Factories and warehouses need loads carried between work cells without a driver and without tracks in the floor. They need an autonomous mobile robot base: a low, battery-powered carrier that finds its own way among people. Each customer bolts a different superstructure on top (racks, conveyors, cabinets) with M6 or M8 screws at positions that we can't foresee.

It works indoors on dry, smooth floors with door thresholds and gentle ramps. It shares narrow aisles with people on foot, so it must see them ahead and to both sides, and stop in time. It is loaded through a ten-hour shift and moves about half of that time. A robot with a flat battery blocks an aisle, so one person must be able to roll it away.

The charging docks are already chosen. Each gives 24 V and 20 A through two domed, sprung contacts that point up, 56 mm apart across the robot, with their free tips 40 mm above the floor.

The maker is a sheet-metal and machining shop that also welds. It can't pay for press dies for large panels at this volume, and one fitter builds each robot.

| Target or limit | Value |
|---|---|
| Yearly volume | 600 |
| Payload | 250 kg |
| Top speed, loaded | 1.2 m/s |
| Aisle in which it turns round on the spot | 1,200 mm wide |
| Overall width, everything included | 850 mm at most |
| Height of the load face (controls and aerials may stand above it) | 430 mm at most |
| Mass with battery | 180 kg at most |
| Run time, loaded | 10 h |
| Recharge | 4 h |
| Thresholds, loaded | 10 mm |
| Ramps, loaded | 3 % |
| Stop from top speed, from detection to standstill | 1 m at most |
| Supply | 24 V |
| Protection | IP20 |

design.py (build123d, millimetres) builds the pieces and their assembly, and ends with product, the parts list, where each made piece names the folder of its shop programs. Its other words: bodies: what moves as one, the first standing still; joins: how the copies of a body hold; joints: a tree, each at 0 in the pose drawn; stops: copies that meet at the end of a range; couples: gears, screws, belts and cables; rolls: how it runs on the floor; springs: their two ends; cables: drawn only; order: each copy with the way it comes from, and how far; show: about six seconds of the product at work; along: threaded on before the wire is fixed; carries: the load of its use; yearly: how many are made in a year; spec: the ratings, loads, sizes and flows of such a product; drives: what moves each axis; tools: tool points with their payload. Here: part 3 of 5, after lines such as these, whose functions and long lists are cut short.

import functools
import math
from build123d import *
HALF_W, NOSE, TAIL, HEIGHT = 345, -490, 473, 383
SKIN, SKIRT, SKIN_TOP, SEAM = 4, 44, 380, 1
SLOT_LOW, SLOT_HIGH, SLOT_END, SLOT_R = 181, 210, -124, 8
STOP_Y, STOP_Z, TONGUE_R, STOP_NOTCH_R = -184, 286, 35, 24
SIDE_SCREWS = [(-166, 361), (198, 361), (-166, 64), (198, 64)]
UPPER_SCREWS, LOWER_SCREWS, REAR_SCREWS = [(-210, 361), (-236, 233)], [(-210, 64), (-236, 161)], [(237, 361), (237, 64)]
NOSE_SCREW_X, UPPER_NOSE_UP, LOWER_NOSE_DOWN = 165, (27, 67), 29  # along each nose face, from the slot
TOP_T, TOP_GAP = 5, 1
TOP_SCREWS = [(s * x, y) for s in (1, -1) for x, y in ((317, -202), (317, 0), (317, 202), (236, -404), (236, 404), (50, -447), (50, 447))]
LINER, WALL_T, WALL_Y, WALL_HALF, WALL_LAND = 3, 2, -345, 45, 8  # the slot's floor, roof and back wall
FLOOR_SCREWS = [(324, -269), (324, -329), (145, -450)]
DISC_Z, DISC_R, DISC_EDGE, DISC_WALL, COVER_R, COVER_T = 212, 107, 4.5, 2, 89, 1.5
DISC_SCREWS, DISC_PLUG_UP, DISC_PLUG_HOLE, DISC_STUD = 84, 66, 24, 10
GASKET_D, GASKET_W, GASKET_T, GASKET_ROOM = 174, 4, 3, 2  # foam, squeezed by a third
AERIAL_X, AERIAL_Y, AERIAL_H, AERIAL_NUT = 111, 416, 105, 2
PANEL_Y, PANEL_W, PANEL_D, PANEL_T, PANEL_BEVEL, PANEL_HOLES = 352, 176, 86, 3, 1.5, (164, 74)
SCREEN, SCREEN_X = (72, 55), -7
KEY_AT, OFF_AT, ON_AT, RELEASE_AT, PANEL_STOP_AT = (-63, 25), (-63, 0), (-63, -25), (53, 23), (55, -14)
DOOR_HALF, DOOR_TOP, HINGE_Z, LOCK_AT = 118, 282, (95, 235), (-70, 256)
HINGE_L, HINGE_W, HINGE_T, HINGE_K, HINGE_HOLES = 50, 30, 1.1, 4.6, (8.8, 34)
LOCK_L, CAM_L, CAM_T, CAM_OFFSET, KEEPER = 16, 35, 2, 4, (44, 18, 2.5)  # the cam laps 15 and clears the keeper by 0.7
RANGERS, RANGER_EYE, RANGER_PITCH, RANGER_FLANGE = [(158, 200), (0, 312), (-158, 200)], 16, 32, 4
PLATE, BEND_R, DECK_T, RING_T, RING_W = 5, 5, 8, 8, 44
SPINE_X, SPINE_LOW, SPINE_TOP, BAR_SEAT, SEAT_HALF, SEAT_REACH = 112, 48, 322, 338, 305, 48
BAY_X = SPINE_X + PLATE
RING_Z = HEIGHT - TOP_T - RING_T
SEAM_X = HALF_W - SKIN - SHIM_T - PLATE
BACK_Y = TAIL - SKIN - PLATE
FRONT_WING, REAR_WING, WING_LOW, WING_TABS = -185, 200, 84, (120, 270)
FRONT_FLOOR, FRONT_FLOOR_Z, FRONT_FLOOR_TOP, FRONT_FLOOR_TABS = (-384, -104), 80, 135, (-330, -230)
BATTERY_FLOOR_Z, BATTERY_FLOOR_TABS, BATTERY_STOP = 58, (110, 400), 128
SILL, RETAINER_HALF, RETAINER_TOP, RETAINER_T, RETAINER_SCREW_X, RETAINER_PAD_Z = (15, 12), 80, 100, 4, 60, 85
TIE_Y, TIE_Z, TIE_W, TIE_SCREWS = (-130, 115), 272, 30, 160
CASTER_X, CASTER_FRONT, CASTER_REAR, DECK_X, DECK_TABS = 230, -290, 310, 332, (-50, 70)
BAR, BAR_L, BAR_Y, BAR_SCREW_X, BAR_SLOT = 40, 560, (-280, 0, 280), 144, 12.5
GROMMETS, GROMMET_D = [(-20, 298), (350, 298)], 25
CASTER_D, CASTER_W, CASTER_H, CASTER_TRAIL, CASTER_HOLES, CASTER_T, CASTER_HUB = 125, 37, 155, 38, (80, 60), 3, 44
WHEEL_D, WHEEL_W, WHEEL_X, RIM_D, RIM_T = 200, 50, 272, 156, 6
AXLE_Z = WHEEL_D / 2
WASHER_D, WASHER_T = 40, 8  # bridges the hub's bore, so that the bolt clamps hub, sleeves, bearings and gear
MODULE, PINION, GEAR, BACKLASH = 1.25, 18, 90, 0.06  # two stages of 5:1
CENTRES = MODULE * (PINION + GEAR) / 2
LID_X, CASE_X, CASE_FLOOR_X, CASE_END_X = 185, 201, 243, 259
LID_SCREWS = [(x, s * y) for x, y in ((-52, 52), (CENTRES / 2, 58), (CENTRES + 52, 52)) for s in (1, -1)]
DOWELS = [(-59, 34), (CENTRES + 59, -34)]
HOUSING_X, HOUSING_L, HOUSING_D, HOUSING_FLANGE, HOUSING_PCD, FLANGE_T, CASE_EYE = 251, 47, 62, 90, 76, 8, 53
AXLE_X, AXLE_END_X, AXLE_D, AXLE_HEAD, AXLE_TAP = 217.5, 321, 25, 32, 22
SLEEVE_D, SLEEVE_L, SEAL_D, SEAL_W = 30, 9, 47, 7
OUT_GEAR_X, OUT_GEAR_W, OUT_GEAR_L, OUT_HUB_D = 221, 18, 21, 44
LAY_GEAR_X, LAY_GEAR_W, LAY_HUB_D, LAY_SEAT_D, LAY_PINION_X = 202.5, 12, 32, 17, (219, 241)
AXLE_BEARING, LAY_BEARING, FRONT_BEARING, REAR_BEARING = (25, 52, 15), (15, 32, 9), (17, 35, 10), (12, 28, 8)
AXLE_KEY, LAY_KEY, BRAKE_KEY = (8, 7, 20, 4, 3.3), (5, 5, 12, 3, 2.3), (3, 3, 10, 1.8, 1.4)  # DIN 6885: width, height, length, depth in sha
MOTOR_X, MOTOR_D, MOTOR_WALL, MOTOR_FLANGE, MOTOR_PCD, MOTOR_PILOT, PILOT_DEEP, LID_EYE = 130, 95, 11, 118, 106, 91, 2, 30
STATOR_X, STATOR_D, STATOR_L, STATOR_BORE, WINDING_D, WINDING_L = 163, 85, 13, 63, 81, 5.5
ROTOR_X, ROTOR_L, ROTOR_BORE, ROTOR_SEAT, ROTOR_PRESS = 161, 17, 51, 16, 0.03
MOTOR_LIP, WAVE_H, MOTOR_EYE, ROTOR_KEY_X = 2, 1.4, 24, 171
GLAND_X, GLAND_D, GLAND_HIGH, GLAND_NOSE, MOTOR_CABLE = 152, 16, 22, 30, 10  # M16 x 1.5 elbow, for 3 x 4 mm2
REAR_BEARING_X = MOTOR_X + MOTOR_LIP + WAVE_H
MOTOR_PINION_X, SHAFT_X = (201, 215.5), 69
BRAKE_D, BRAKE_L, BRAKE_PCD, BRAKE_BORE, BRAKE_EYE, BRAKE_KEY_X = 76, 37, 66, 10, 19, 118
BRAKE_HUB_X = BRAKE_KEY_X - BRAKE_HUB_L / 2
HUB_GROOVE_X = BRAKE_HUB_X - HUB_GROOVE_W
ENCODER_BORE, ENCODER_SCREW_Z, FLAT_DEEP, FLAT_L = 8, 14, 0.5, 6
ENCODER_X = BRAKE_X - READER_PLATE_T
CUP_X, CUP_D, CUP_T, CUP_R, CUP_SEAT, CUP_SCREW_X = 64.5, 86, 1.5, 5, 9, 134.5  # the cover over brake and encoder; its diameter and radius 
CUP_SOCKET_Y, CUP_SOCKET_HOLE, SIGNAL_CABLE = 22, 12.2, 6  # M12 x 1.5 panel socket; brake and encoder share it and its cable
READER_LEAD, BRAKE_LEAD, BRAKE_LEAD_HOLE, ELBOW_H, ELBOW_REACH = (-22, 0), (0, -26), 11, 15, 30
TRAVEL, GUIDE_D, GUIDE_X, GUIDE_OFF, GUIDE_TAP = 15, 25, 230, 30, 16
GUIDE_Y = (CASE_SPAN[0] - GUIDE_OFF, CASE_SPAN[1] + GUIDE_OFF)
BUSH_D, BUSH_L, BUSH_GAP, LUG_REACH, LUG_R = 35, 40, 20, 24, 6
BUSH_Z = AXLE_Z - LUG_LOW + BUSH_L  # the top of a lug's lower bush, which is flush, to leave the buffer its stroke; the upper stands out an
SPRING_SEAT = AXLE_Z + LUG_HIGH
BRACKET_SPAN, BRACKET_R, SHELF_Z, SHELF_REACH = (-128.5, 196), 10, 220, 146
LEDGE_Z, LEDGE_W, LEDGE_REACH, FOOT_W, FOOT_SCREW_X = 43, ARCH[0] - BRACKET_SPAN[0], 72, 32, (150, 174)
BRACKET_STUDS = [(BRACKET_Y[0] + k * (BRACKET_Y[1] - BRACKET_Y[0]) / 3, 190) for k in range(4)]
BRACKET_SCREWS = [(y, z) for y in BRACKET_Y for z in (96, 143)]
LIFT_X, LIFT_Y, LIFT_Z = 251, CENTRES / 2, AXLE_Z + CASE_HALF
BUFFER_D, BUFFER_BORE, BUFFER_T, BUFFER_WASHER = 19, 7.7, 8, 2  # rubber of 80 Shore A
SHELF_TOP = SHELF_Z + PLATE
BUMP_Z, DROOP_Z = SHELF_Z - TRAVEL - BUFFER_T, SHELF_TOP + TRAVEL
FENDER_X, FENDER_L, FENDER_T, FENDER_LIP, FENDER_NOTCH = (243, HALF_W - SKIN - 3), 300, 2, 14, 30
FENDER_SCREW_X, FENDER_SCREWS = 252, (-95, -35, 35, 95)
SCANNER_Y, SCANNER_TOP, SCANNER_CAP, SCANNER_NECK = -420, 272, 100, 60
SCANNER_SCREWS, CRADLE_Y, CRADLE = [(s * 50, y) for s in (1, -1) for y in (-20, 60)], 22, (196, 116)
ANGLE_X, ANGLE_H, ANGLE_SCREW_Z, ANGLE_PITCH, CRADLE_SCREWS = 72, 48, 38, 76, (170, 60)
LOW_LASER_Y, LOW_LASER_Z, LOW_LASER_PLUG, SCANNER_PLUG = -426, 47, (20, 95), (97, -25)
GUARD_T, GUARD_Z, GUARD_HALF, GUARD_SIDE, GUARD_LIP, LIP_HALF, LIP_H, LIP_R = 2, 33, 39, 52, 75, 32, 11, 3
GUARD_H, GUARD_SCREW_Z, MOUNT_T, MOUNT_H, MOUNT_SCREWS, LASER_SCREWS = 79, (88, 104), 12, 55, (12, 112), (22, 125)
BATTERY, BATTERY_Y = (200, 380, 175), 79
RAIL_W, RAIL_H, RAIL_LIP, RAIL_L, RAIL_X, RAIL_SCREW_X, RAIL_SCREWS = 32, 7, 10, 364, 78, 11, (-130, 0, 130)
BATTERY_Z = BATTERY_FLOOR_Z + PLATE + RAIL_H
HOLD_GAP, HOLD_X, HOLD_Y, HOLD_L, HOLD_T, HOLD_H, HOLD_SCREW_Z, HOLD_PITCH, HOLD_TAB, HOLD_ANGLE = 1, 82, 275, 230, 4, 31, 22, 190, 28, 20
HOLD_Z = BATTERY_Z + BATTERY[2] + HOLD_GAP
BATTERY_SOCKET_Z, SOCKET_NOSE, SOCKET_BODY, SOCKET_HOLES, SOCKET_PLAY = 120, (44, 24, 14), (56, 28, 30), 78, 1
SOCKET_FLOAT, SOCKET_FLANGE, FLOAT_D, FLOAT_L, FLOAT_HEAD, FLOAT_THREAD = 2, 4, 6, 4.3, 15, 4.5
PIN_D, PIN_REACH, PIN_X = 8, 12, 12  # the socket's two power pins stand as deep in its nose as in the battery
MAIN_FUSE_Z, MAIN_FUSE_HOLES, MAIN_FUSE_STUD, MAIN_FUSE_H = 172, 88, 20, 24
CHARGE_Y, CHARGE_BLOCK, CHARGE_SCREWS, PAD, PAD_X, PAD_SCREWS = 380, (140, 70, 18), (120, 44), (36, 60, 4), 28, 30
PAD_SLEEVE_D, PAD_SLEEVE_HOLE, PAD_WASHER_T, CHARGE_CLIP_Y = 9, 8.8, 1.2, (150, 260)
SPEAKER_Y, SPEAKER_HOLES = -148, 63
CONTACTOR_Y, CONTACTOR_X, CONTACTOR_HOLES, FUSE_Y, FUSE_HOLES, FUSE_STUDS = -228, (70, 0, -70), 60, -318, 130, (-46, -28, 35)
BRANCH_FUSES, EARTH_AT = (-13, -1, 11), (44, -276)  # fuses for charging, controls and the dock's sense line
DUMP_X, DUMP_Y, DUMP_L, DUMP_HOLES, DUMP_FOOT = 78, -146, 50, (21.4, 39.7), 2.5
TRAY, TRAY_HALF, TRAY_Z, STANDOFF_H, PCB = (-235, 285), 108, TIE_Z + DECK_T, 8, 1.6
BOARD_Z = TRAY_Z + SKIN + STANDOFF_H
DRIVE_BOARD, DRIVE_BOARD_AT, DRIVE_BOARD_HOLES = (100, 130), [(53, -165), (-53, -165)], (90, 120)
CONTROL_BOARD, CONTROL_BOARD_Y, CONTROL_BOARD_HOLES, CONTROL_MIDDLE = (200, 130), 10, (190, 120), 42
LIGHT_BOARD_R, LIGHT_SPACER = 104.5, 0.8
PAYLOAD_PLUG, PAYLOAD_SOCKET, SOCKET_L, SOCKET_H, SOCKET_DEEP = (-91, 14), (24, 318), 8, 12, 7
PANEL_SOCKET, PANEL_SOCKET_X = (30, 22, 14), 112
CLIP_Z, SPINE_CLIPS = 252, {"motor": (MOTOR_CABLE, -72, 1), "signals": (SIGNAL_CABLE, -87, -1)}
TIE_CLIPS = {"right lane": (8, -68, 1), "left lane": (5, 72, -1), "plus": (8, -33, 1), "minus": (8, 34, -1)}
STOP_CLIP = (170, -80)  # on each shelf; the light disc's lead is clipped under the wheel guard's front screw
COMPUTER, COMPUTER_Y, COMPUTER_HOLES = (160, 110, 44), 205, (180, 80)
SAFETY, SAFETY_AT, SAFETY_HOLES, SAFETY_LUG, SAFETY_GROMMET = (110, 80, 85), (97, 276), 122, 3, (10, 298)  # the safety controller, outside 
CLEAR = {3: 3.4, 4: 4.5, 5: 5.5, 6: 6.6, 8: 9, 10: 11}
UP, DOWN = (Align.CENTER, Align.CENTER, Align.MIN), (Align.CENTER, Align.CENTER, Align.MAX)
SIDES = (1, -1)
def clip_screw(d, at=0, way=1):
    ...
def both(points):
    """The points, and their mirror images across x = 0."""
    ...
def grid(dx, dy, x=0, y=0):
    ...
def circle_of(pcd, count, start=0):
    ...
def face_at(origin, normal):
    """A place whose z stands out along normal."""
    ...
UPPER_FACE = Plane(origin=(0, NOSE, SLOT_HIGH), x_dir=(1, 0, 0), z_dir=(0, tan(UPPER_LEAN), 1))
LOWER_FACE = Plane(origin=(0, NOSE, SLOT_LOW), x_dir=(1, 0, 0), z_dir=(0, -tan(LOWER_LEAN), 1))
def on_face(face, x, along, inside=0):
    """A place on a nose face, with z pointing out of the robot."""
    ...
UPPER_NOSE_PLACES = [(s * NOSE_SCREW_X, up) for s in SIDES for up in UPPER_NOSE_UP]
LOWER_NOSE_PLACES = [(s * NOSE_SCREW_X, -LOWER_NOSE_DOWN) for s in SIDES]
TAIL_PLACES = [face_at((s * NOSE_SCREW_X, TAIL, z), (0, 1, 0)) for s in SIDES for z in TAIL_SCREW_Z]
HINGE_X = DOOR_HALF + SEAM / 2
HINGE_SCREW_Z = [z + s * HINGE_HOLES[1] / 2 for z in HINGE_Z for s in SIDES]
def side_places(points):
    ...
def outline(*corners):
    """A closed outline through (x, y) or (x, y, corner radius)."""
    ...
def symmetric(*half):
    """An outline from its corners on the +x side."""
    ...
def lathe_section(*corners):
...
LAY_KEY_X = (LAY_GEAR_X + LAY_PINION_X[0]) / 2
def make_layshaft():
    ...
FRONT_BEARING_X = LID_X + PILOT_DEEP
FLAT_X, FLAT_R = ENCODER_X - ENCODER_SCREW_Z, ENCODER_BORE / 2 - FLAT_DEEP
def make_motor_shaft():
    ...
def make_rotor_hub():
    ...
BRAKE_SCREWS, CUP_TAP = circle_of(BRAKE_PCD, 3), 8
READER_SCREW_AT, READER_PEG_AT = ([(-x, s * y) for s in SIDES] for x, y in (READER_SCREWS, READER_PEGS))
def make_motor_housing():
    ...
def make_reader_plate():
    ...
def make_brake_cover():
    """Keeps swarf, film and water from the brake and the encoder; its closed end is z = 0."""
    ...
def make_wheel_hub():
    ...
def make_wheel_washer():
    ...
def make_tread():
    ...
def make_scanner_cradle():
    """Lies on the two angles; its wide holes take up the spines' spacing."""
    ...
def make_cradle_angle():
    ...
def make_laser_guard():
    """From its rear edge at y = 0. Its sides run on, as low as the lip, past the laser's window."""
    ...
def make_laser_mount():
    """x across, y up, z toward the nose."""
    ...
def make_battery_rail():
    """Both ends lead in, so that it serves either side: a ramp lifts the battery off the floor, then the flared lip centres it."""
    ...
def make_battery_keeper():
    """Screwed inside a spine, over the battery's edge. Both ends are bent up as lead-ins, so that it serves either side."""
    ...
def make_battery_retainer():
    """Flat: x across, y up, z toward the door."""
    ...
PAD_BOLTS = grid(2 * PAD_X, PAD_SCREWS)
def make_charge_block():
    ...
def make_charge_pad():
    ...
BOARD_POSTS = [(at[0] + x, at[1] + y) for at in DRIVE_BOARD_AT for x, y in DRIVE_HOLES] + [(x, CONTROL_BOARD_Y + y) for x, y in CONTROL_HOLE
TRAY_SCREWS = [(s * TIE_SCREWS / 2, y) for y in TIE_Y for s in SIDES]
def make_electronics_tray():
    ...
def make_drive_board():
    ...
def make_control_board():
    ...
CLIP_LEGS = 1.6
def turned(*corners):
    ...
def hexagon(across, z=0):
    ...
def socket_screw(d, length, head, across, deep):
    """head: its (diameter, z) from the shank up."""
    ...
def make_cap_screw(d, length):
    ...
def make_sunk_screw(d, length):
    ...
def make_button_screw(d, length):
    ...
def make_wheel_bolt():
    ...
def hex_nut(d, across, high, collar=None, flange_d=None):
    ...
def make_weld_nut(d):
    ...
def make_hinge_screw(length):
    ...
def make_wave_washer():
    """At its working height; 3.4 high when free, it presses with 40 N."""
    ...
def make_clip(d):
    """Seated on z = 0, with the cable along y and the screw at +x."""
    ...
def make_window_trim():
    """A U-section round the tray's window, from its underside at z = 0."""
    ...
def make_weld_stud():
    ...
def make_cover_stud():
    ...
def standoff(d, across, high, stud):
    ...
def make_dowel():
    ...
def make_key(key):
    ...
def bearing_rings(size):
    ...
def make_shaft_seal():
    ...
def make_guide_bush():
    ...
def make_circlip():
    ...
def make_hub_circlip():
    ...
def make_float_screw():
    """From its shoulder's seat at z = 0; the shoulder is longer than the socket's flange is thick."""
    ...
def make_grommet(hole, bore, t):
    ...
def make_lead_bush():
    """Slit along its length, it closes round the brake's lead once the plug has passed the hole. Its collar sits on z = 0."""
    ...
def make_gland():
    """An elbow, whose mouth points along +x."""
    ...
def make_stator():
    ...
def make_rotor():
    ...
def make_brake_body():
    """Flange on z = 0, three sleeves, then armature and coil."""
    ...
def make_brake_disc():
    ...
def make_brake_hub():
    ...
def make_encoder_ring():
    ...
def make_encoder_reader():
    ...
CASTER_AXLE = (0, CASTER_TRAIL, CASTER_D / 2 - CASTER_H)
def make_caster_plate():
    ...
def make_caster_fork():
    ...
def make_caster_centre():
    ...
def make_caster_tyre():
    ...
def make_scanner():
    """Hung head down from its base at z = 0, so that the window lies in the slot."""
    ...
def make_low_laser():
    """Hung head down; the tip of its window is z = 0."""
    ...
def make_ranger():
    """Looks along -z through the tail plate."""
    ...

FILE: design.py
def make_battery():
    """From its front face at y = 0, in which its contacts lie sunk."""
    wide, high, deep = SOCKET_NOSE
    with BuildPart() as battery:
        extrude(symmetric((BATTERY[0] / 2, 0, 8), (BATTERY[0] / 2, BATTERY[1], 8)), BATTERY[2], dir=Z)
        chamfer(battery.edges().group_by(Axis.Z)[0], 3)
        with Locations((0, BATTERY[1], 120)):
            Box(110, 50, 30, mode=Mode.SUBTRACT)  # hand grip
        with Locations(face_at((0, 0, BATTERY_SOCKET_Z - BATTERY_Z), (0, -1, 0))):
            Box(wide + 2 * SOCKET_PLAY, high + 2 * SOCKET_PLAY, deep + SOCKET_PLAY, align=DOWN, mode=Mode.SUBTRACT)
            with GridLocations(2 * PIN_X, 1, 2, 1):
                Cylinder(PIN_D / 2, deep + PIN_REACH + SOCKET_PLAY, align=DOWN, mode=Mode.SUBTRACT)
    return battery.part


PIN_PLACES = both([(PIN_X, 0, -PLATE - SOCKET_NOSE[2])])


def make_battery_socket():
    """On the battery's stop, with z toward the nose. The battery plugs itself in as it slides home; drawn back 20, it is isolated."""
    wide, high, deep = SOCKET_NOSE
    with BuildPart() as socket:
        extrude(symmetric((wide / 2, -high / 2, 3), (wide / 2, high / 2, 3)), PLATE + deep, dir=(0, 0, -1))
        chamfer(socket.edges().group_by(Axis.Z)[0], 2.5)
        extrude(symmetric((SOCKET_HOLES / 2 + 10, -18, 4), (SOCKET_HOLES / 2 + 10, 18, 4)), SOCKET_FLANGE, dir=Z)
        Box(*SOCKET_BODY, align=UP)
        with GridLocations(SOCKET_HOLES, 1, 2, 1):
            Hole(FLOAT_D / 2 + SOCKET_FLOAT)
        with Locations(*PIN_PLACES):
            Cylinder(PIN_D / 2, PIN_REACH, align=UP, mode=Mode.SUBTRACT)
    return socket.part


def make_socket_pin():
    return turned((0, -PIN_REACH), (PIN_D - 3, -PIN_REACH), (PIN_D, 3 - PIN_REACH), (PIN_D, PIN_REACH), (0, PIN_REACH))


def make_main_fuse():
    with BuildPart() as holder:
        extrude(symmetric((MAIN_FUSE_HOLES / 2 + 8, -12, 5), (MAIN_FUSE_HOLES / 2 + 8, 12, 5)), 6, dir=Z)
        Box(2 * MAIN_FUSE_STUD + 24, 24, 12, align=UP)
        Box(2 * MAIN_FUSE_STUD - 18, 16, 20, align=UP)
        with GridLocations(2 * MAIN_FUSE_STUD, 1, 2, 1):
            Cylinder(6, MAIN_FUSE_H, align=UP)
        with GridLocations(MAIN_FUSE_HOLES, 1, 2, 1):
            Hole(CLEAR[5] / 2)
    return holder.part


def make_dump_resistor():
    across, along = (size / 2 for size in DUMP_HOLES)
    with BuildPart() as resistor:
        extrude(Plane.XZ * symmetric((7.5, 0), (7.5, 16, 3)), DUMP_L / 2, both=True)
        with Locations((0, 0, 16)):
            Box(9, 22, 6, align=UP)  # thermal fuse, in series
        with Locations((across - 2, along), (2 - across, -along)):
            Box(12, DUMP_L - DUMP_HOLES[1], DUMP_FOOT, align=UP)
        with Locations((across, along), (-across, -along)):
            Hole(CLEAR[3] / 2)
    return resistor.part


def make_contactor():
    with BuildPart() as contactor:
        extrude(symmetric((10, -38, 5), (10, 38, 5)), 4, dir=Z)
        revolve(lathe_section((0, 0), (46, 0), (46, 52, 3), (0, 52)), Axis.Z)
        with Locations(*both([(12, 0, 52)])):
            Cylinder(6, 12, align=UP)  # main terminals
        with GridLocations(1, CONTACTOR_HOLES, 1, 2):
            Hole(CLEAR[5] / 2)
    return contactor.part


def make_fuse_block():
    with BuildPart() as block:
        extrude(symmetric((FUSE_HOLES / 2 + 9, -12, 5), (FUSE_HOLES / 2 + 9, 12, 5)), 4, dir=Z)
        extrude(symmetric((55, -18, 4), (55, 18, 4)), 52, dir=Z)
        with Locations(*[(x, 0, 52) for x in FUSE_STUDS[:2]]):
            Cylinder(7, 12, align=UP)  # plus from the main fuse, and on to the contactors
        with Locations((FUSE_STUDS[2], 0, 52)):
            Box(30, 28, 12, align=UP)  # minus bar
        with Locations(((FUSE_STUDS[0] + FUSE_STUDS[1]) / 2, 0, 52)):
            Box(8, 12, 4, align=UP)  # plus bar
        with Locations(*[(x, 0, 52) for x in BRANCH_FUSES]):
            Box(8, 20, 12, align=UP)
        with GridLocations(FUSE_HOLES, 1, 2, 1):
            Hole(CLEAR[5] / 2)
    return block.part


def make_speaker():
    """Faces down."""
    with BuildPart() as speaker:
        extrude(symmetric((39, -39, 7), (39, 39, 7)), 2, dir=Z)
        revolve(lathe_section((0, 2), (72, 2), (54, 22), (50, 22), (50, 36), (0, 36)), Axis.Z)
        revolve(lathe_section((0, 0), (68, 0), (22, 17), (0, 14)), Axis.Z, mode=Mode.SUBTRACT)
        with GridLocations(SPEAKER_HOLES, SPEAKER_HOLES, 2, 2):
            Hole(CLEAR[4] / 2)
    return speaker.part


def make_computer():
    wide, deep, high = COMPUTER
    with BuildPart() as computer:
        Box(COMPUTER_HOLES[0] + 16, deep, 2, align=UP)
        Box(wide, deep, high, align=UP)
        with Locations((0, 0, high)):
            with GridLocations(10, 1, 15, 1):
                Box(6, deep, 10, align=DOWN, mode=Mode.SUBTRACT)
        with GridLocations(*COMPUTER_HOLES, 2, 2):
            Hole(CLEAR[4] / 2)
    return computer.part


def make_safety_controller():
    """Its back is z = 0; a row of terminals runs along each long edge."""
    wide, high, deep = SAFETY
    with BuildPart() as controller:
        extrude(symmetric((SAFETY_HOLES / 2 + 6, -8, 3), (SAFETY_HOLES / 2 + 6, 8, 3)), SAFETY_LUG, dir=Z)
        Box(wide, high, deep - 25, align=UP)
        Box(wide, high - 36, deep, align=UP)
        with GridLocations(SAFETY_HOLES, 1, 2, 1):
            Hole(CLEAR[4] / 2)
    return controller.part


def make_screen():
    """The glass stands up into the panel's window."""
    with BuildPart() as screen:
        Box(SCREEN[0] + 8, SCREEN[1] + 10, 9, align=DOWN)
        extrude(symmetric((SCREEN[0] / 2, -SCREEN[1] / 2, 1.5), (SCREEN[0] / 2, SCREEN[1] / 2, 1.5)), PANEL_T, dir=Z)
    return screen.part


def make_stop_body():
    return turned((0, -14), (22, -14), (22, 0), (45, 0), (45, 2, 1), (27, 2), (27, 5), (18.2, 5), (18.2, -6), (0, -6))


def make_stop_head():
    return turned((0, -2), (18, -2), (18, 9), (40, 9, 1.5), (40, 15, 2.5), (24, 19, 10), (0, 19))


def make_stop_contacts():
    """Ring nut and two contact blocks, from the back of the panel at z = 0."""
    with BuildPart() as contacts:
        Cylinder(14.5, 12, align=DOWN)
        Cylinder(11, 11, align=DOWN, mode=Mode.SUBTRACT)
        with Locations((0, 0, -12)):
            Box(20, 30, 28, align=DOWN)
    return contacts.part


def make_button_body():
    return turned((0, -26), (13, -26), (13, -14), (16, -14), (16, 0), (20, 0), (20, 1.5, 0.7), (13.2, 1.5), (13.2, -5), (0, -5))


def make_button_cap():
    return turned((0, -2), (13, -2), (13, 5, 1), (0, 5))


def make_panel_stop_head():
    return turned((0, -2), (13, -2), (13, 5), (25, 5), (27, 7), (26.5, 18, 2), (0, 18))


def make_key_plug():
    with BuildPart() as plug:
        revolve(lathe_section((0, -5), (13, -5), (13, 3, 0.7), (0, 3)), Axis.Z)
        with Locations((0, 0, 3)):
            Box(7, 1.5, 6, align=DOWN, mode=Mode.SUBTRACT)
    return plug.part


def make_antenna():
    return turned((6.35, 0), (8.5, 0), (8.5, 17), (7, 18), (8.5, 19), (8.5, 40), (5.5, AERIAL_H, 2), (0, AERIAL_H), (0, 7), (6.35, 7))


def make_antenna_socket():
    with BuildPart() as socket:
        Cylinder(6.35 / 2, TOP_T + AERIAL_NUT + 6, align=UP)
        extrude(hexagon(9.5), -2.5)
        Cylinder(2.5, 12, align=DOWN)
    return socket.part


def make_payload_socket():
    with BuildPart() as socket:
        Cylinder(6, SOCKET_L, align=DOWN)
        extrude(hexagon(15), 3)
        Cylinder(7, SOCKET_H, align=UP)
        with Locations((0, 0, SOCKET_H)):
            Hole(6, SOCKET_DEEP)
            Cylinder(4, SOCKET_DEEP, align=DOWN)  # keyed insert
            with Locations((4, 0)):
                Cylinder(0.8, SOCKET_DEEP, align=DOWN, mode=Mode.SUBTRACT)
    return socket.part


def make_stop_bridge():
    """Closes the stop loop at the payload's socket while nothing else is plugged in."""
    return turned((0, 0), (8.2, 0), (8.2, 1 - SOCKET_DEEP), (12, 1 - SOCKET_DEEP), (12, 0), (14.5, 0), (14.5, 12), (11, 14), (11, 26, 2), (0, 26))


def make_signal_plug():
    """An elbow, moulded on its cable, which leaves along +x."""
    with BuildPart() as plug:
        revolve(lathe_section((0, 0), (8.2, 0), (8.2, 1 - SOCKET_DEEP), (12, 1 - SOCKET_DEEP), (12, 0), (14.5, 0), (14.5, 8), (13, 8), (13, ELBOW_H + 6.5, 1), (0, ELBOW_H + 6.5)), Axis.Z)
        with Locations(face_at((0, 0, ELBOW_H), (1, 0, 0))):
            Cylinder(5, ELBOW_REACH - 12, align=UP)
            Cylinder(SIGNAL_CABLE / 2 + 1, ELBOW_REACH, align=UP)
    return plug.part


def make_panel_socket():
    """Under the top plate; the buttons' leads end in it."""
    with BuildPart() as socket:
        Box(*PANEL_SOCKET, align=DOWN)
        with Locations((PANEL_SOCKET[0] / 4, 0, -PANEL_SOCKET[2])):
            Box(10, 6, 2, align=DOWN)  # the plug's latch
    return socket.part


def hinge_leaf(side, knuckles):
    """Lies on z = 0, with the pin along y."""
    with BuildPart() as leaf:
        extrude(outline((side * (HINGE_K / 2 + 0.3), -HINGE_L / 2), (side * HINGE_W / 2, -HINGE_L / 2, 2), (side * HINGE_W / 2, HINGE_L / 2, 2), (side * (HINGE_K / 2 + 0.3), HINGE_L / 2)), HINGE_T, dir=Z)
        for y, long in knuckles:
            with Locations((side * HINGE_K / 2, y, 0)):
                Box(HINGE_K, long, HINGE_T, align=UP)
            with Locations(face_at((0, y, HINGE_K / 2), (0, 1, 0))):
                Cylinder(HINGE_K / 2, long)
        with Locations(face_at((0, 0, HINGE_K / 2), (0, 1, 0))):
            Cylinder(1.2 if side > 0 else 1.25, HINGE_L, mode=Mode.ADD if side > 0 else Mode.SUBTRACT)
        with Locations(*[(side * HINGE_HOLES[0], s * HINGE_HOLES[1] / 2, HINGE_T) for s in SIDES]):
            CounterSinkHole(3.3 / 2, 5.5 / 2, counter_sink_angle=90)
    return leaf.part


def make_hinge_frame_leaf():
    return hinge_leaf(1, [(-20, 10), (0, 10), (20, 10)])


def make_hinge_door_leaf():
    return hinge_leaf(-1, [(-10, 9.7), (10, 9.7)])


CAM_Z = -LOCK_L - 0.2


def make_lock_barrel():
    with BuildPart() as barrel:
        Cylinder(9.5, LOCK_L, align=DOWN)
        Box(16, 20, 40, mode=Mode.INTERSECT)
        revolve(lathe_section((0, 0), (23, 0), (23, 1.5), (21, 2.5), (0, 2.5)), Axis.Z)
        Hole(6.55)
    return barrel.part


def make_lock_plug():
    with BuildPart() as plug:
        revolve(lathe_section((0, 2.5), (13, 2.5), (13, CAM_Z), (0, CAM_Z)), Axis.Z)
        with Locations((0, 0, CAM_Z)):
            Box(7, 7, CAM_T, align=DOWN)  # drives the cam
        with Locations((0, 0, CAM_Z - CAM_T)):
            Cylinder(4 / 2, 6, align=UP, mode=Mode.SUBTRACT)
        with Locations((0, 0, 2.5)):
            Box(2.3, 7.8, 6, align=DOWN, mode=Mode.SUBTRACT)
    return plug.part


def make_lock_cam():
    """Points to -y when locked; its offset stands toward the door."""
    tip, step = CAM_Z + CAM_OFFSET, -14
    with BuildPart() as cam:
        extrude(raised(symmetric((8, 8, 7.5), (8, step - CAM_T)), CAM_Z), CAM_T, dir=(0, 0, -1))
        extrude(raised(symmetric((8, step), (8, step - CAM_T)), CAM_Z), CAM_OFFSET, dir=Z)
        extrude(raised(symmetric((8, step), (8, -CAM_L, 3)), tip), CAM_T, dir=(0, 0, -1))
        Box(7.05, 7.05, 40, mode=Mode.SUBTRACT)
    return cam.part


def make_lock_screw():
    return socket_screw(4, 5, [(4, 0), (11, 0), (11, 0.6), (5, 2.2)], 2.5, 1.4)


BUMPER_AT = both([(70, 140)])


def make_door_bumper():
    """As the battery squeezes it, from 15; it keeps the door from rattling."""
    return turned((0, 0), (20, 0), (20, -10), (0, -10))


def make_retainer_pad():
    """Uncompressed; the battery squeezes it to 5."""
    return turned((0, 0), (20, 0), (16.8, -6), (0, -6))


# ---------------------------------------------------------------- Places

FLIP = Location((0, 0, 0), (180, 0, 0))


def side_plate(x):
    """A flat piece that stands along the robot, from x toward +x."""
    return Plane.YZ.offset(x).location


def cross_plate(y, side=1):
    """A flat piece that stands across the robot, from y to y + PLATE."""
    return Plane(origin=(0, y + PLATE * (side > 0), 0), x_dir=(side, 0, 0), z_dir=(0, -side, 0)).location


def level_plate(z, side, way=1):
    """A piece that is symmetric about its middle plane, turned over or round to serve each corner."""
    return Plane(origin=(0, 0, z), x_dir=(side, 0, 0), z_dir=(0, 0, side * way)).location


def on_axle(x, y=0, turn=0, at=((0, 0),), inward=False):
    """Places in the left, then the right drive module: station x, y behind the axle."""
    return [face_at((s * x, y, AXLE_Z), (s, 0, 0)) * Location(p) * Location((0, 0, 0), (180 * inward, 0, turn * (-1 if inward else 1))) for s in SIDES for p in at]


def keyed(x, d, key, y=0, turn=0):
    return [p * Plane(origin=(d / 2 - key[3], 0, 0), x_dir=Z, z_dir=(1, 0, 0)).location for p in on_axle(x, y, turn)]


def on_rods(z, across=(GUIDE_X,)):
    return [Location((s * x, y, z)) for s in SIDES for y in GUIDE_Y for x in across]


def on_lift(z):
    return [Location((s * LIFT_X, LIFT_Y, z)) for s in SIDES]


def on_disc(out, at=((0, 0),), inward=False):
    return [Plane(origin=(s * (HALF_W + out), 0, DISC_Z), x_dir=(0, s, 0), z_dir=(s, 0, 0)).location * Location(p) * (FLIP if inward else Location()) for s in SIDES for p in at]


def on_panel(at, z=PANEL_T):
    return Location((at[0], PANEL_Y + at[1], HEIGHT + z))


def upright(points, z, y=0):
    return [Location((p[0], p[1] + y, z)) for p in points]


LAY_TURN = 180 / GEAR  # half a tooth, so that the gears are drawn in mesh
AXLE_TURN = LAY_TURN * (1 - PINION / GEAR)
CASTERS = [Location((s * CASTER_X, y, CASTER_H)) for y in (CASTER_FRONT, CASTER_REAR) for s in SIDES]
CASTER_WHEELS = [c * face_at(CASTER_AXLE, (1, 0, 0)) for c in CASTERS]
STOPS = side_places([(STOP_Y, STOP_Z)])
HINGES = [face_at((HINGE_X, TAIL, z), (0, 1, 0)) for z in HINGE_Z]
LOCK = face_at((LOCK_AT[0], TAIL, LOCK_AT[1]), (0, 1, 0))
RETAINER = Plane(origin=(0, BACK_Y, 0), x_dir=(-1, 0, 0), z_dir=(0, 1, 0)).location
RANGER_PLACES = [face_at((x, BACK_Y, z), (0, -1, 0)) for x, z in RANGERS]
FLOOR_TOP, DECK_TOP, TRAY_TOP = FRONT_FLOOR_Z + PLATE, CASTER_H + DECK_T, TRAY_Z + SKIN
CHARGE_Z = BATTERY_FLOOR_Z - CHARGE_BLOCK[2]
BAR_SCREWS = [(s * BAR_SCREW_X, y) for s in SIDES for y in BAR_Y]
CLIPS = [(d, Plane(origin=(s * SPINE_X, y, CLIP_Z), x_dir=(0, way, 0), z_dir=(-s, 0, 0)).location) for s in SIDES for d, y, way in SPINE_CLIPS.values()]
CLIPS += [(d, Plane(origin=(x, y, TIE_Z), x_dir=(way, 0, 0), z_dir=(0, 0, -1)).location)
          for y in TIE_Y for name, (d, x, way) in TIE_CLIPS.items() if y == TIE_Y[0] or name.endswith("lane")]
CLIPS += [(5, Plane(origin=(s * PAD_X, y, BATTERY_FLOOR_Z), x_dir=(s, 0, 0), z_dir=(0, 0, -1)).location) for s in SIDES for y in CHARGE_CLIP_Y]
CLIPS += [(5, Plane(origin=(*p, SHELF_TOP), x_dir=(s, 0, 0), z_dir=Z).location) for s, p in zip(SIDES, both([STOP_CLIP]))]
LIGHT_CLIP = (clip_screw(5, FENDER_SCREW_X), FENDER_PLACES[0][1])
LIGHT_CLIPS = [Plane(origin=(*p, SHELF_TOP + FENDER_T), x_dir=(-s, 0, 0), z_dir=Z).location for s, p in zip(SIDES, both([LIGHT_CLIP]))]
BATTERY_SOCKET, MAIN_FUSE = (face_at((0, BATTERY_Y - PLATE, z), (0, -1, 0)) for z in (BATTERY_SOCKET_Z, MAIN_FUSE_Z))
SHIM_PLACES = [side_plate(SEAM_X + PLATE), side_plate(SKIN - HALF_W)]

if __name__ == "__main__":
    (axle_inner, axle_outer), (lay_inner, lay_outer) = bearing_rings(AXLE_BEARING), bearing_rings(LAY_BEARING)
    (front_inner, front_outer), (rear_inner, rear_outer) = bearing_rings(FRONT_BEARING), bearing_rings(REAR_BEARING)
    axle_bearings = [p for s in (0, 1) for x in (HOUSING_X, HOUSING_X + AXLE_BEARING[2] + SLEEVE_L) for p in on_axle(x)[s:s + 1]]
    lay_bearings = [p for s in (0, 1) for x in (CASE_FLOOR_X, LAYSHAFT_X) for p in on_axle(x, CENTRES)[s:s + 1]]
    sleeves = [p for s in (0, 1) for x in (HOUSING_X - SLEEVE_L, HOUSING_X + AXLE_BEARING[2], HUB_X - SLEEVE_L) for p in on_axle(x)[s:s + 1]]
    axle_keys = [p for s in (0, 1) for x in AXLE_KEY_X for p in keyed(x, AXLE_D, AXLE_KEY, 0, AXLE_TURN)[s:s + 1]]
    bushes = [p * turn for p in on_rods(BUSH_Z) for turn in (Location((0, 0, BUSH_GAP)), FLIP)]
    button_nut = hex_nut(16, 19, 3)

    def each(places, piece):
        return [place * piece for place in places]

    assembly = Compound(children=[
        side_plate(SPINE_X) * make_left_spine(),  # Left spine-1
        side_plate(-SPINE_X) * make_right_spine(),  # Right spine-1
        Location((0, 0, FRONT_FLOOR_Z)) * make_front_floor(),  # Front floor-1

        Location((0, 0, BATTERY_FLOOR_Z)) * make_battery_floor(),  # Battery floor-1
        *each([Location((0, y, TIE_Z)) for y in TIE_Y], make_tie()),  # Tie
        *each([cross_plate(FRONT_WING, s) for s in SIDES], make_front_wing()),  # Front wing
        *each([cross_plate(REAR_WING, s) for s in SIDES], make_rear_wing()),  # Rear wing
        *each([level_plate(CASTER_H + DECK_T / 2, s, -1) for s in SIDES], make_front_caster_deck()),  # Front caster deck
        *each([level_plate(CASTER_H + DECK_T / 2, s) for s in SIDES], make_rear_caster_deck()),  # Rear caster deck
        *each([side_plate(SEAM_X), side_plate(-SEAM_X - PLATE)], make_upper_seam_plate()),  # Upper seam plate
        *each([side_plate(SEAM_X), side_plate(-SEAM_X - PLATE)], make_lower_seam_plate()),  # Lower seam plate
        *each([side_plate(SEAM_X), side_plate(-SEAM_X - PLATE)], make_rear_seam_plate()),  # Rear seam plate
        on_face(UPPER_FACE, 0, 0, 2 * SKIN + PLATE) * make_upper_nose_plate(),  # Upper nose plate-1
        on_face(LOWER_FACE, 0, 0, SKIN + PLATE) * make_lower_nose_plate(),  # Lower nose plate-1
        cross_plate(BACK_Y) * make_tail_plate(),  # Tail plate-1
        Location((0, 0, RING_Z)) * make_top_frame(),  # Top frame-1
        *each([face_at((s * BAY_X, y, z), (s, 0, 0)) for s in SIDES for y, z in BRACKET_STUDS], make_weld_stud()),  # Bracket stud
        *each([face_at((s * SPINE_X, y, z), (-s, 0, 0)) for s in SIDES for y, z in BRACKET_SCREWS], make_weld_nut(8)),  # Bracket weld nut
        *each([p * FLIP for p in upright(BAR_SCREWS, BAR_SEAT - PLATE)], make_weld_nut(6)),  # Bar weld nut
        Location((0, BACK_Y - SILL[0] / 2, SILL_Z)) * make_battery_sill(),  # Battery sill-1
        face_at((LOCK_AT[0], BACK_Y, LINTEL_Z + KEEPER[1] / 2), (0, -1, 0)) * make_lock_keeper(),  # Lock keeper-1
        *each([side_plate(x) * Location(p) for x in (SPINE_X, -BAY_X) for p in GROMMETS] + [side_plate(SPINE_X) * Location(SAFETY_GROMMET)], make_grommet(GROMMET_D, GROMMET_D - 6, PLATE)),  # Grommet

        *each(CASTERS, make_caster_plate()),  # Caster plate
        *each(CASTERS, make_caster_fork()),  # Caster fork
        *each(CASTER_WHEELS, make_caster_centre()),  # Caster centre
        *each(CASTER_WHEELS, make_caster_tyre()),  # Caster tyre
        *each([c * Location((*p, -CASTER_T)) * FLIP for c in CASTERS for p in grid(*CASTER_HOLES)], make_cap_screw(8, 12)),  # Caster screw

        side_plate(BAY_X) * make_left_drive_bracket(),  # Left drive bracket-1
        side_plate(-BAY_X) * make_right_drive_bracket(),  # Right drive bracket-1
        *each([cross_plate(y, s) for s in SIDES for y in (BRACKET_SPAN[0], BRACKET_SPAN[1] - PLATE)], make_bracket_gusset()),  # Bracket gusset
        *each(on_rods(LEDGE_Z + PLATE, FOOT_SCREW_X), make_weld_nut(8)),  # Ledge weld nut
        *each([face_at((s * (BAY_X + PLATE), y, z), (s, 0, 0)) for s in SIDES for y, z in BRACKET_STUDS], hex_nut(8, 13, 8, flange_d=17.9)),  # Bracket nut
        *each([face_at((s * (BAY_X + PLATE), y, z), (s, 0, 0)) for s in SIDES for y, z in BRACKET_SCREWS], ring(16, 8.4, 1.6)),  # Bracket washer
        *each([face_at((s * (BAY_X + PLATE + 1.6), y, z), (s, 0, 0)) for s in SIDES for y, z in BRACKET_SCREWS], make_cap_screw(8, 20)),  # Bracket screw
        *each(on_rods(LEDGE_Z), make_guide_rod()),  # Guide rod
        *each(on_rods(SHELF_TOP), make_button_screw(8, 16)),  # Rod screw
        *each([Location((0, y, 0)) * level_plate(LEDGE_Z - PLATE / 2, s) for s in SIDES for y in GUIDE_Y], make_guide_foot()),  # Guide foot
        *each([p * FLIP for p in on_rods(LEDGE_Z - PLATE, (*FOOT_SCREW_X, GUIDE_X))], make_button_screw(8, 16)),  # Foot screw
        *each(bushes, make_guide_bush()),  # Guide bush
        *each(on_rods(SPRING_SEAT), make_spring()),  # Spring
        *each(on_lift(LIFT_Z), make_lift_rod()),  # Lift rod
        *each(on_lift(BUMP_Z) + on_lift(DROOP_Z), make_buffer()),  # Buffer
        *each(on_lift(DROOP_Z + BUFFER_T), ring(24, 8.4, BUFFER_WASHER)),  # Buffer washer
        *each(on_lift(DROOP_Z + BUFFER_T + BUFFER_WASHER), hex_nut(8, 13, 6.8, collar=9.2)),  # Buffer nut
        *each([Location((0, LIFT_Y, SHELF_TOP), (0, 0, turn)) for turn in (0, 180)], make_wheel_guard()),  # Wheel guard
        *each([Location((x, y, SHELF_TOP + FENDER_T + CLIP_LEGS * (y == LIGHT_CLIP[1]))) for x, y in both(FENDER_PLACES)], make_button_screw(5, 10)),  # Wheel guard screw

        on_axle(CASE_X)[0] * make_left_gear_case(),  # Left gear case-1
        on_axle(CASE_X)[1] * make_right_gear_case(),  # Right gear case-1
        *each(on_axle(LID_X), make_gear_lid()),  # Gear lid
        *each(on_axle(CASE_X - 7, at=DOWELS), make_dowel()),  # Lid dowel
        *each(on_axle(LID_X, at=LID_SCREWS, inward=True), make_cap_screw(6, 30)),  # Lid screw
        *each(on_axle(CASE_END_X, CENTRES), make_button_screw(6, 6)),  # Case plug
        *each(on_axle(HOUSING_X), make_axle_housing()),  # Axle housing
        *each(on_axle(CASE_END_X + FLANGE_T, at=circle_of(HOUSING_PCD, 4, 45)), make_cap_screw(6, 20)),  # Housing screw
        *each(axle_bearings, axle_inner),  # Axle bearing inner
        *each(axle_bearings, axle_outer),  # Axle bearing outer
        *each(on_axle(HOUSING_X + CIRCLIP_Z), make_circlip()),  # Axle circlip
        *each(sleeves, make_axle_sleeve()),  # Axle sleeve
        *each(on_axle(HOUSING_X + HOUSING_L - 0.5, inward=True), make_shaft_seal()),  # Axle seal
        *each(on_axle(AXLE_X, turn=AXLE_TURN), make_axle()),  # Axle
        *each(axle_keys, make_key(AXLE_KEY)),  # Axle key
        *each(on_axle(OUT_GEAR_X, turn=AXLE_TURN), make_output_gear()),  # Output gear
        *each(on_axle(WHEEL_X, turn=AXLE_TURN), make_wheel_hub()),  # Wheel hub
        *each(on_axle(WHEEL_X), make_tread()),  # Tread
        *each(on_axle(WHEEL_X + WHEEL_W), make_wheel_washer()),  # Wheel washer
        *each(on_axle(WHEEL_X + WHEEL_W + WASHER_T), make_wheel_bolt()),  # Wheel bolt
        *each(on_axle(LAYSHAFT_X, CENTRES, LAY_TURN), make_layshaft()),  # Layshaft
        *each(on_axle(LAY_GEAR_X, CENTRES, LAY_TURN), make_lay_gear()),  # Lay gear
        *each(keyed(LAY_KEY_X, LAY_SEAT_D, LAY_KEY, CENTRES, LAY_TURN), make_key(LAY_KEY)),  # Lay key
        *each(on_axle(CASE_X, CENTRES), ring(20, 15.1, LAY_GEAR_X - CASE_X)),  # Lay washer
        *each(lay_bearings, lay_inner),  # Lay bearing inner
        *each(lay_bearings, lay_outer),  # Lay bearing outer

        *each(on_axle(MOTOR_X), make_motor_housing()),  # Motor housing
        *each(on_axle(LID_X - FLANGE_T, at=circle_of(MOTOR_PCD, 4, 45), inward=True), make_cap_screw(5, 16)),  # Motor screw
        *each(on_axle(STATOR_X), make_stator()),  # Stator
        *each([Plane(origin=(s * GLAND_X, -MOTOR_D / 2, AXLE_Z), x_dir=(-s, 0, 0), z_dir=(0, -1, 0)).location for s in SIDES], make_gland()),  # Motor gland
        *each(on_axle(SHAFT_X), make_motor_shaft()),  # Motor shaft
        *each(keyed(ROTOR_KEY_X, ROTOR_SEAT, LAY_KEY), make_key(LAY_KEY)),  # Rotor key
        *each(on_axle(MOTOR_X + MOTOR_LIP), make_wave_washer()),  # Wave washer
        *each(on_axle(ROTOR_X), make_rotor_hub()),  # Rotor hub
        *each(on_axle(ROTOR_X), make_rotor()),  # Rotor
        *each(on_axle(FRONT_BEARING_X), front_inner),  # Front bearing inner
        *each(on_axle(FRONT_BEARING_X), front_outer),  # Front bearing outer
        *each(on_axle(REAR_BEARING_X), rear_inner),  # Rear bearing inner
        *each(on_axle(REAR_BEARING_X), rear_outer),  # Rear bearing outer
        *each(keyed(BRAKE_KEY_X, BRAKE_BORE, BRAKE_KEY), make_key(BRAKE_KEY)),  # Brake key
        *each(on_axle(BRAKE_HUB_X), make_brake_hub()),  # Brake hub
        *each(on_axle(HUB_GROOVE_X), make_hub_circlip()),  # Hub circlip
        *each(on_axle(MOTOR_X, inward=True), make_brake_body()),  # Brake body
        *each(on_axle(MOTOR_X, inward=True), make_brake_disc()),  # Brake disc
        *each(on_axle(ENCODER_X), make_reader_plate()),  # Reader plate
        *each(on_axle(ENCODER_X, at=[BRAKE_LEAD]), make_lead_bush()),  # Lead bush
        *each(on_axle(ENCODER_X, at=BRAKE_SCREWS, inward=True), make_cap_screw(4, 50)),  # Brake screw
        *each(on_axle(ENCODER_X, inward=True), make_encoder_ring()),  # Encoder ring
        *each([p * face_at((FLAT_R + 4, 0, ENCODER_SCREW_Z), (1, 0, 0)) for p in on_axle(ENCODER_X, inward=True)], socket_screw(3, 4, [(3, 0)], 1.5, 1.5)),  # Encoder set screw
        *each(on_axle(ENCODER_X, inward=True), make_encoder_reader()),  # Encoder reader
        *each(on_axle(ENCODER_X - 7, at=READER_SCREW_AT, inward=True), make_cap_screw(3, 12)),  # Reader screw
        *each(on_axle(CUP_X), make_brake_cover()),  # Brake cover
        *each(on_axle(CUP_X, CUP_SOCKET_Y, inward=True), make_payload_socket()),  # Signal socket
        *each(on_axle(CUP_X + CUP_T, CUP_SOCKET_Y), hex_nut(12, 15, 3)),  # Signal nut
        *each([Plane(origin=(s * (CUP_X - SOCKET_H), CUP_SOCKET_Y, AXLE_Z), x_dir=Z, z_dir=(-s, 0, 0)).location for s in SIDES], make_signal_plug()),  # Signal plug
        *each([face_at((s * CUP_SCREW_X, 0, AXLE_Z + up * (CUP_D / 2 + CUP_T)), (0, 0, up)) for s in SIDES for up in SIDES], make_button_screw(4, 8)),  # Cover screw

        *each([Plane(origin=(s * RAIL_X, RAIL_Y, BATTERY_FLOOR_Z + PLATE), x_dir=(s, 0, 0), z_dir=Z).location for s in SIDES], make_battery_rail()),  # Battery rail
        *each(upright(RAIL_PLACES, BATTERY_Z), make_sunk_screw(4, 12)),  # Rail screw
        *each([Location((0, HOLD_Y, HOLD_Z), (0, 0, turn)) for turn in (0, 180)], make_battery_keeper()),  # Battery keeper
        *each([face_at((s * BAY_X, y, z), (s, 0, 0)) for s in SIDES for y, z in HOLD_SCREWS], make_button_screw(5, 10)),  # Keeper screw
        Location((0, BATTERY_Y, BATTERY_Z)) * make_battery(),  # Battery-1
        BATTERY_SOCKET * make_battery_socket(),  # Battery socket-1
        *each([BATTERY_SOCKET * Location(p) for p in PIN_PLACES], make_socket_pin()),  # Socket pin
        *each([BATTERY_SOCKET * Location(p) for p in both([(SOCKET_HOLES / 2, 0)])], make_float_screw()),  # Socket screw
        MAIN_FUSE * make_main_fuse(),  # Main fuse-1
        *each([MAIN_FUSE * Location(p) for p in both([(MAIN_FUSE_HOLES / 2, 0, 6)])], make_cap_screw(5, 10)),  # Fuse screw
        RETAINER * make_battery_retainer(),  # Battery retainer-1
        *each([RETAINER * Location(p) for p in both([(RETAINER_SCREW_X, RETAINER_PAD_Z)])], make_retainer_pad()),  # Retainer pad
        *each([RETAINER * Location(p) for p in both([(RETAINER_SCREW_X, SILL_Z, RETAINER_T)])], make_sunk_screw(5, 12)),  # Retainer screw
        Location((0, CHARGE_Y, CHARGE_Z)) * make_charge_block(),  # Charge block-1
        *each([p * FLIP for p in upright(grid(*CHARGE_SCREWS), CHARGE_Z, CHARGE_Y)], make_sunk_screw(5, 25)),  # Charge block screw
        *each([p * FLIP for p in upright(both([(PAD_X, CHARGE_Y)]), CHARGE_Z)], make_charge_pad()),  # Charge pad
        *each([p * FLIP for p in upright(PAD_BOLTS, CHARGE_Z - PAD[2], CHARGE_Y)], make_sunk_screw(5, 30)),  # Pad screw
        *each(upright(PAD_BOLTS, CHARGE_Z, CHARGE_Y), ring(PAD_SLEEVE_D, 5.3, CHARGE_BLOCK[2])),  # Pad sleeve
        *each(upright(PAD_BOLTS, BATTERY_FLOOR_Z, CHARGE_Y), ring(11, 5.3, PAD_WASHER_T)),  # Pad washer
        *each(upright(PAD_BOLTS, BATTERY_FLOOR_Z + PAD_WASHER_T, CHARGE_Y), hex_nut(5, 8, 5, flange_d=11.8)),  # Pad nut
        *each([Location((x, CONTACTOR_Y, FLOOR_TOP)) for x in CONTACTOR_X], make_contactor()),  # Contactor
        Location((0, FUSE_Y, FLOOR_TOP)) * make_fuse_block(),  # Fuse block-1
        *each(upright(POWER_SCREWS, FLOOR_TOP + 4), make_cap_screw(5, 10)),  # Power screw
        Location((*EARTH_AT, FLOOR_TOP)) * ring(12, 6.4, 1.6),  # Earth washer-1
        Location((*EARTH_AT, FLOOR_TOP + 1.6)) * make_cap_screw(6, 10),  # Earth screw-1
        *each(upright(both([(DUMP_X, DUMP_Y)]), FLOOR_TOP), make_dump_resistor()),  # Dump resistor
        *each(upright(DUMP_SCREWS, FLOOR_TOP + DUMP_FOOT), make_cap_screw(3, 8)),  # Resistor screw
        Location((0, SPEAKER_Y, FLOOR_TOP)) * make_speaker(),  # Speaker-1
        *each(upright(grid(SPEAKER_HOLES, SPEAKER_HOLES), FLOOR_TOP + 2, SPEAKER_Y), make_button_screw(4, 8)),  # Speaker screw

        Location((0, 0, TRAY_Z)) * make_electronics_tray(),  # Electronics tray-1
        *each(upright(TRAY_SCREWS, TRAY_TOP), make_sunk_screw(5, 12)),  # Tray screw
        *each(upright(BOARD_POSTS, TRAY_TOP), standoff(3, 5.5, STANDOFF_H, 6)),  # Board post
        *each(upright(DRIVE_BOARD_AT, BOARD_Z), make_drive_board()),  # Drive board
        Location((0, CONTROL_BOARD_Y, BOARD_Z)) * make_control_board(),  # Control board-1
        *each(upright(BOARD_POSTS, BOARD_Z + PCB), make_cap_screw(3, 6)),  # Board screw
        Location((0, COMPUTER_Y, TRAY_TOP)) * make_computer(),  # Computer-1
        *each(upright(grid(*COMPUTER_HOLES), TRAY_TOP + 2, COMPUTER_Y), make_button_screw(4, 6)),  # Computer screw
        face_at((BAY_X, *SAFETY_AT), (1, 0, 0)) * make_safety_controller(),  # Safety controller-1
        *each([face_at((BAY_X + SAFETY_LUG, y, z), (1, 0, 0)) for y, z in SAFETY_SCREWS], make_button_screw(4, 8)),  # Controller screw
        face_at((-BAY_X, *PAYLOAD_SOCKET), (-1, 0, 0)) * make_payload_socket(),  # Payload socket-1
        face_at((-BAY_X - SOCKET_H, *PAYLOAD_SOCKET), (-1, 0, 0)) * make_stop_bridge(),  # Stop bridge-1
        face_at((BAY_X, *PAYLOAD_SOCKET), (1, 0, 0)) * make_payload_socket(),  # Data socket-1
        Location((0, 0, TRAY_Z)) * make_window_trim(),  # Window trim-1
        *each([place for d, place in CLIPS if d == 5] + LIGHT_CLIPS, make_clip(5)),  # Lead clip
        *each([place for d, place in CLIPS if d == SIGNAL_CABLE], make_clip(SIGNAL_CABLE)),  # Signal clip
        *each([place for d, place in CLIPS if d == MOTOR_CABLE], make_clip(MOTOR_CABLE)),  # Motor clip
        *each([place for d, place in CLIPS if d == 8], make_clip(8)),  # Loom clip
        *each([place * Location((clip_screw(d), 0, CLIP_LEGS)) for d, place in CLIPS], make_button_screw(5, 8)),  # Clip screw

        Location((0, SCANNER_Y, SCANNER_TOP)) * make_scanner(),  # Scanner-1
        Location((0, SCANNER_Y, SCANNER_TOP)) * make_scanner_cradle(),  # Scanner cradle-1
        *each(upright(SCANNER_SCREWS, SCANNER_TOP + PLATE, SCANNER_Y), make_cap_screw(5, 12)),  # Scanner screw
        *each([Location((0, SCANNER_Y + CRADLE_Y, SCANNER_TOP - PLATE), (0, 0, turn)) for turn in (0, 180)], make_cradle_angle()),  # Cradle angle
        *each([face_at((s * BAY_X, y, z), (s, 0, 0)) for s in SIDES for y, z in ANGLE_SCREWS], make_button_screw(5, 10)),  # Angle screw
        *each(upright(grid(*CRADLE_SCREWS), SCANNER_TOP + PLATE, SCANNER_Y + CRADLE_Y), make_button_screw(5, 10)),  # Cradle screw
        Location((0, LOW_LASER_Y, LOW_LASER_Z)) * make_low_laser(),  # Low laser-1
        face_at((0, FRONT_FLOOR[0], FRONT_FLOOR_Z), (0, -1, 0)) * make_laser_mount(),  # Laser mount-1
        Location((0, FRONT_FLOOR[0], GUARD_Z)) * make_laser_guard(),  # Laser guard-1
        *each([face_at((s * LASER_SCREWS[0], FRONT_FLOOR[0], LASER_SCREWS[1]), (0, 1, 0)) for s in SIDES], make_cap_screw(3, 16)),  # Laser screw
        *each([face_at((s * MOUNT_SCREWS[0], FRONT_FLOOR[0] + PLATE, MOUNT_SCREWS[1]), (0, 1, 0)) for s in SIDES], make_cap_screw(5, 16)),  # Mount screw
        *each([face_at((s * GUARD_HALF, FRONT_FLOOR[0] - MOUNT_T / 2, z), (s, 0, 0)) for s in SIDES for z in GUARD_SCREW_Z], make_button_screw(4, 10)),  # Guard screw
        *each(RANGER_PLACES, make_ranger()),  # Rear ranger
        *each([p * Location((0, s * RANGER_PITCH / 2, RANGER_FLANGE)) for p in RANGER_PLACES for s in SIDES], make_button_screw(4, 8)),  # Ranger screw

        *each(upright(both(FLOOR_SCREWS), DECK_TOP), standoff(4, 7, SLOT_LOW - LINER - DECK_TOP, 8)),  # Floor post
        Location((0, 0, SLOT_LOW - LINER)) * make_slot_floor(),  # Slot floor-1
        Location((0, 0, SLOT_LOW)) * make_slot_wall(),  # Slot wall-1
        *each(upright(both(FLOOR_SCREWS), SLOT_LOW), make_sunk_screw(4, 10)),  # Floor screw
        Location((0, 0, SLOT_HIGH)) * make_slot_roof(),  # Slot roof-1
        Location() * make_upper_front_skin(),  # Upper front skin-1
        *each([on_face(UPPER_FACE, s * NOSE_SCREW_X, sum(UPPER_NOSE_UP) / 2, 2 * SKIN) for s in SIDES], make_nose_tab()),  # Nose tab
        *each([on_face(UPPER_FACE, *p, SKIN) for p in UPPER_NOSE_PLACES], make_button_screw(5, 10)),  # Nose screw
        Location() * make_lower_front_skin(),  # Lower front skin-1
        Location() * make_rear_skin(),  # Rear skin-1
        side_plate(HALF_W - SKIN) * make_left_side_skin(),  # Left side skin-1
        side_plate(SKIN - HALF_W) * make_right_side_skin(),  # Right side skin-1
        *each(SHIM_PLACES, make_upper_shim()),  # Upper shim
        *each(SHIM_PLACES, make_lower_shim()),  # Lower shim
        *each(SHIM_PLACES, make_rear_shim()),  # Rear shim
        *each(side_places(UPPER_SCREWS + LOWER_SCREWS + REAR_SCREWS + SIDE_SCREWS) + [on_face(LOWER_FACE, *p) for p in LOWER_NOSE_PLACES] + TAIL_PLACES, make_sunk_screw(5, 12)),  # Skin screw
        *each(STOPS, make_stop_body()),  # Stop body
        *each(STOPS, make_stop_head()),  # Stop head
        *each([p * Location((0, 0, -SKIN)) for p in STOPS], make_stop_contacts()),  # Stop contacts
        *each(on_disc(0), make_diffuser()),  # Diffuser
        *each(on_disc(DISC_H), make_disc_cover()),  # Disc cover
        *each(on_disc(DISC_H, inward=True), ring(GASKET_D, GASKET_D - 2 * GASKET_W, GASKET_T)),  # Disc gasket
        *each(on_disc(DISC_H, grid(DISC_SCREWS, DISC_SCREWS), inward=True), make_cover_stud()),  # Cover stud
        *each(on_disc(LIGHT_SPACER), make_light_board()),  # Light board
        *each(on_disc(0, grid(DISC_SCREWS, DISC_SCREWS)), ring(9, 4.3, LIGHT_SPACER)),  # Light spacer
        *each(on_disc(-SKIN, grid(DISC_SCREWS, DISC_SCREWS), inward=True), make_button_screw(4, 12)),  # Disc screw

        face_at((0, TAIL, 0), (0, -1, 0)) * make_battery_door(),  # Battery door-1
        *each(HINGES, make_hinge_frame_leaf()),  # Hinge frame leaf
        *each(HINGES, make_hinge_door_leaf()),  # Hinge door leaf
        *each([face_at((HINGE_X + HINGE_HOLES[0], TAIL + HINGE_T, z), (0, 1, 0)) for z in HINGE_SCREW_Z], make_hinge_screw(10)),  # Hinge screw
        *each([face_at((HINGE_X - HINGE_HOLES[0], TAIL + HINGE_T, z), (0, 1, 0)) for z in HINGE_SCREW_Z], make_hinge_screw(5)),  # Door screw
        LOCK * make_lock_barrel(),  # Lock barrel-1
        LOCK * make_lock_plug(),  # Lock plug-1
        LOCK * make_lock_cam(),  # Lock cam-1

        LOCK * Location((0, 0, CAM_Z - CAM_T)) * FLIP * make_lock_screw(),  # Lock screw-1
        LOCK * Location((0, 0, -SKIN - 3)) * hex_nut(19, 22, 3),  # Lock nut-1
        *each([face_at((x, TAIL - SKIN, z), (0, 1, 0)) for x, z in BUMPER_AT], make_door_bumper()),  # Door bumper

        *each([Location((0, y, BAR_SEAT + BAR / 2)) for y in BAR_Y], make_load_bar()),  # Load bar
        *each(upright(BAR_SCREWS, BAR_SEAT + BAR - BAR_SLOT), make_cap_screw(6, 40)),  # Bar screw
        Location((0, 0, HEIGHT - TOP_T)) * make_top_plate(),  # Top plate-1
        *each(upright(TOP_SCREWS, HEIGHT), make_sunk_screw(6, 12)),  # Top screw
        on_panel((0, 0), 0) * make_panel_plate(),  # Panel plate-1
        *each([on_panel(p) for p in grid(*PANEL_HOLES)], make_sunk_screw(3, 8)),  # Panel screw
        on_panel((SCREEN_X, 0), 0) * make_screen(),  # Screen-1
        *each([on_panel(p) for p in (ON_AT, OFF_AT, RELEASE_AT)], make_button_body()),  # Button body
        on_panel(ON_AT) * make_button_cap(),  # On cap-1
        on_panel(OFF_AT) * make_button_cap(),  # Off cap-1
        on_panel(RELEASE_AT) * make_button_cap(),  # Brake release cap-1
        on_panel(KEY_AT) * make_button_body(),  # Key switch body-1
        on_panel(KEY_AT) * make_key_plug(),  # Key switch plug-1
        on_panel(PANEL_STOP_AT) * make_button_body(),  # Panel stop body-1
        on_panel(PANEL_STOP_AT) * make_panel_stop_head(),  # Panel stop head-1
        *each([on_panel(p, -3) for p in (ON_AT, OFF_AT, RELEASE_AT, KEY_AT, PANEL_STOP_AT)], button_nut),  # Button nut
        Location((PANEL_SOCKET_X, PANEL_Y, HEIGHT - TOP_T)) * make_panel_socket(),  # Panel socket-1
        *each(upright(both([(AERIAL_X, AERIAL_Y)]), HEIGHT - TOP_T), make_antenna_socket()),  # Antenna socket
        *each(upright(both([(AERIAL_X, AERIAL_Y)]), HEIGHT), hex_nut(6.35, 8, AERIAL_NUT)),  # Antenna nut
        *each(upright(both([(AERIAL_X, AERIAL_Y)]), HEIGHT + AERIAL_NUT), make_antenna()),  # Antenna
    ])
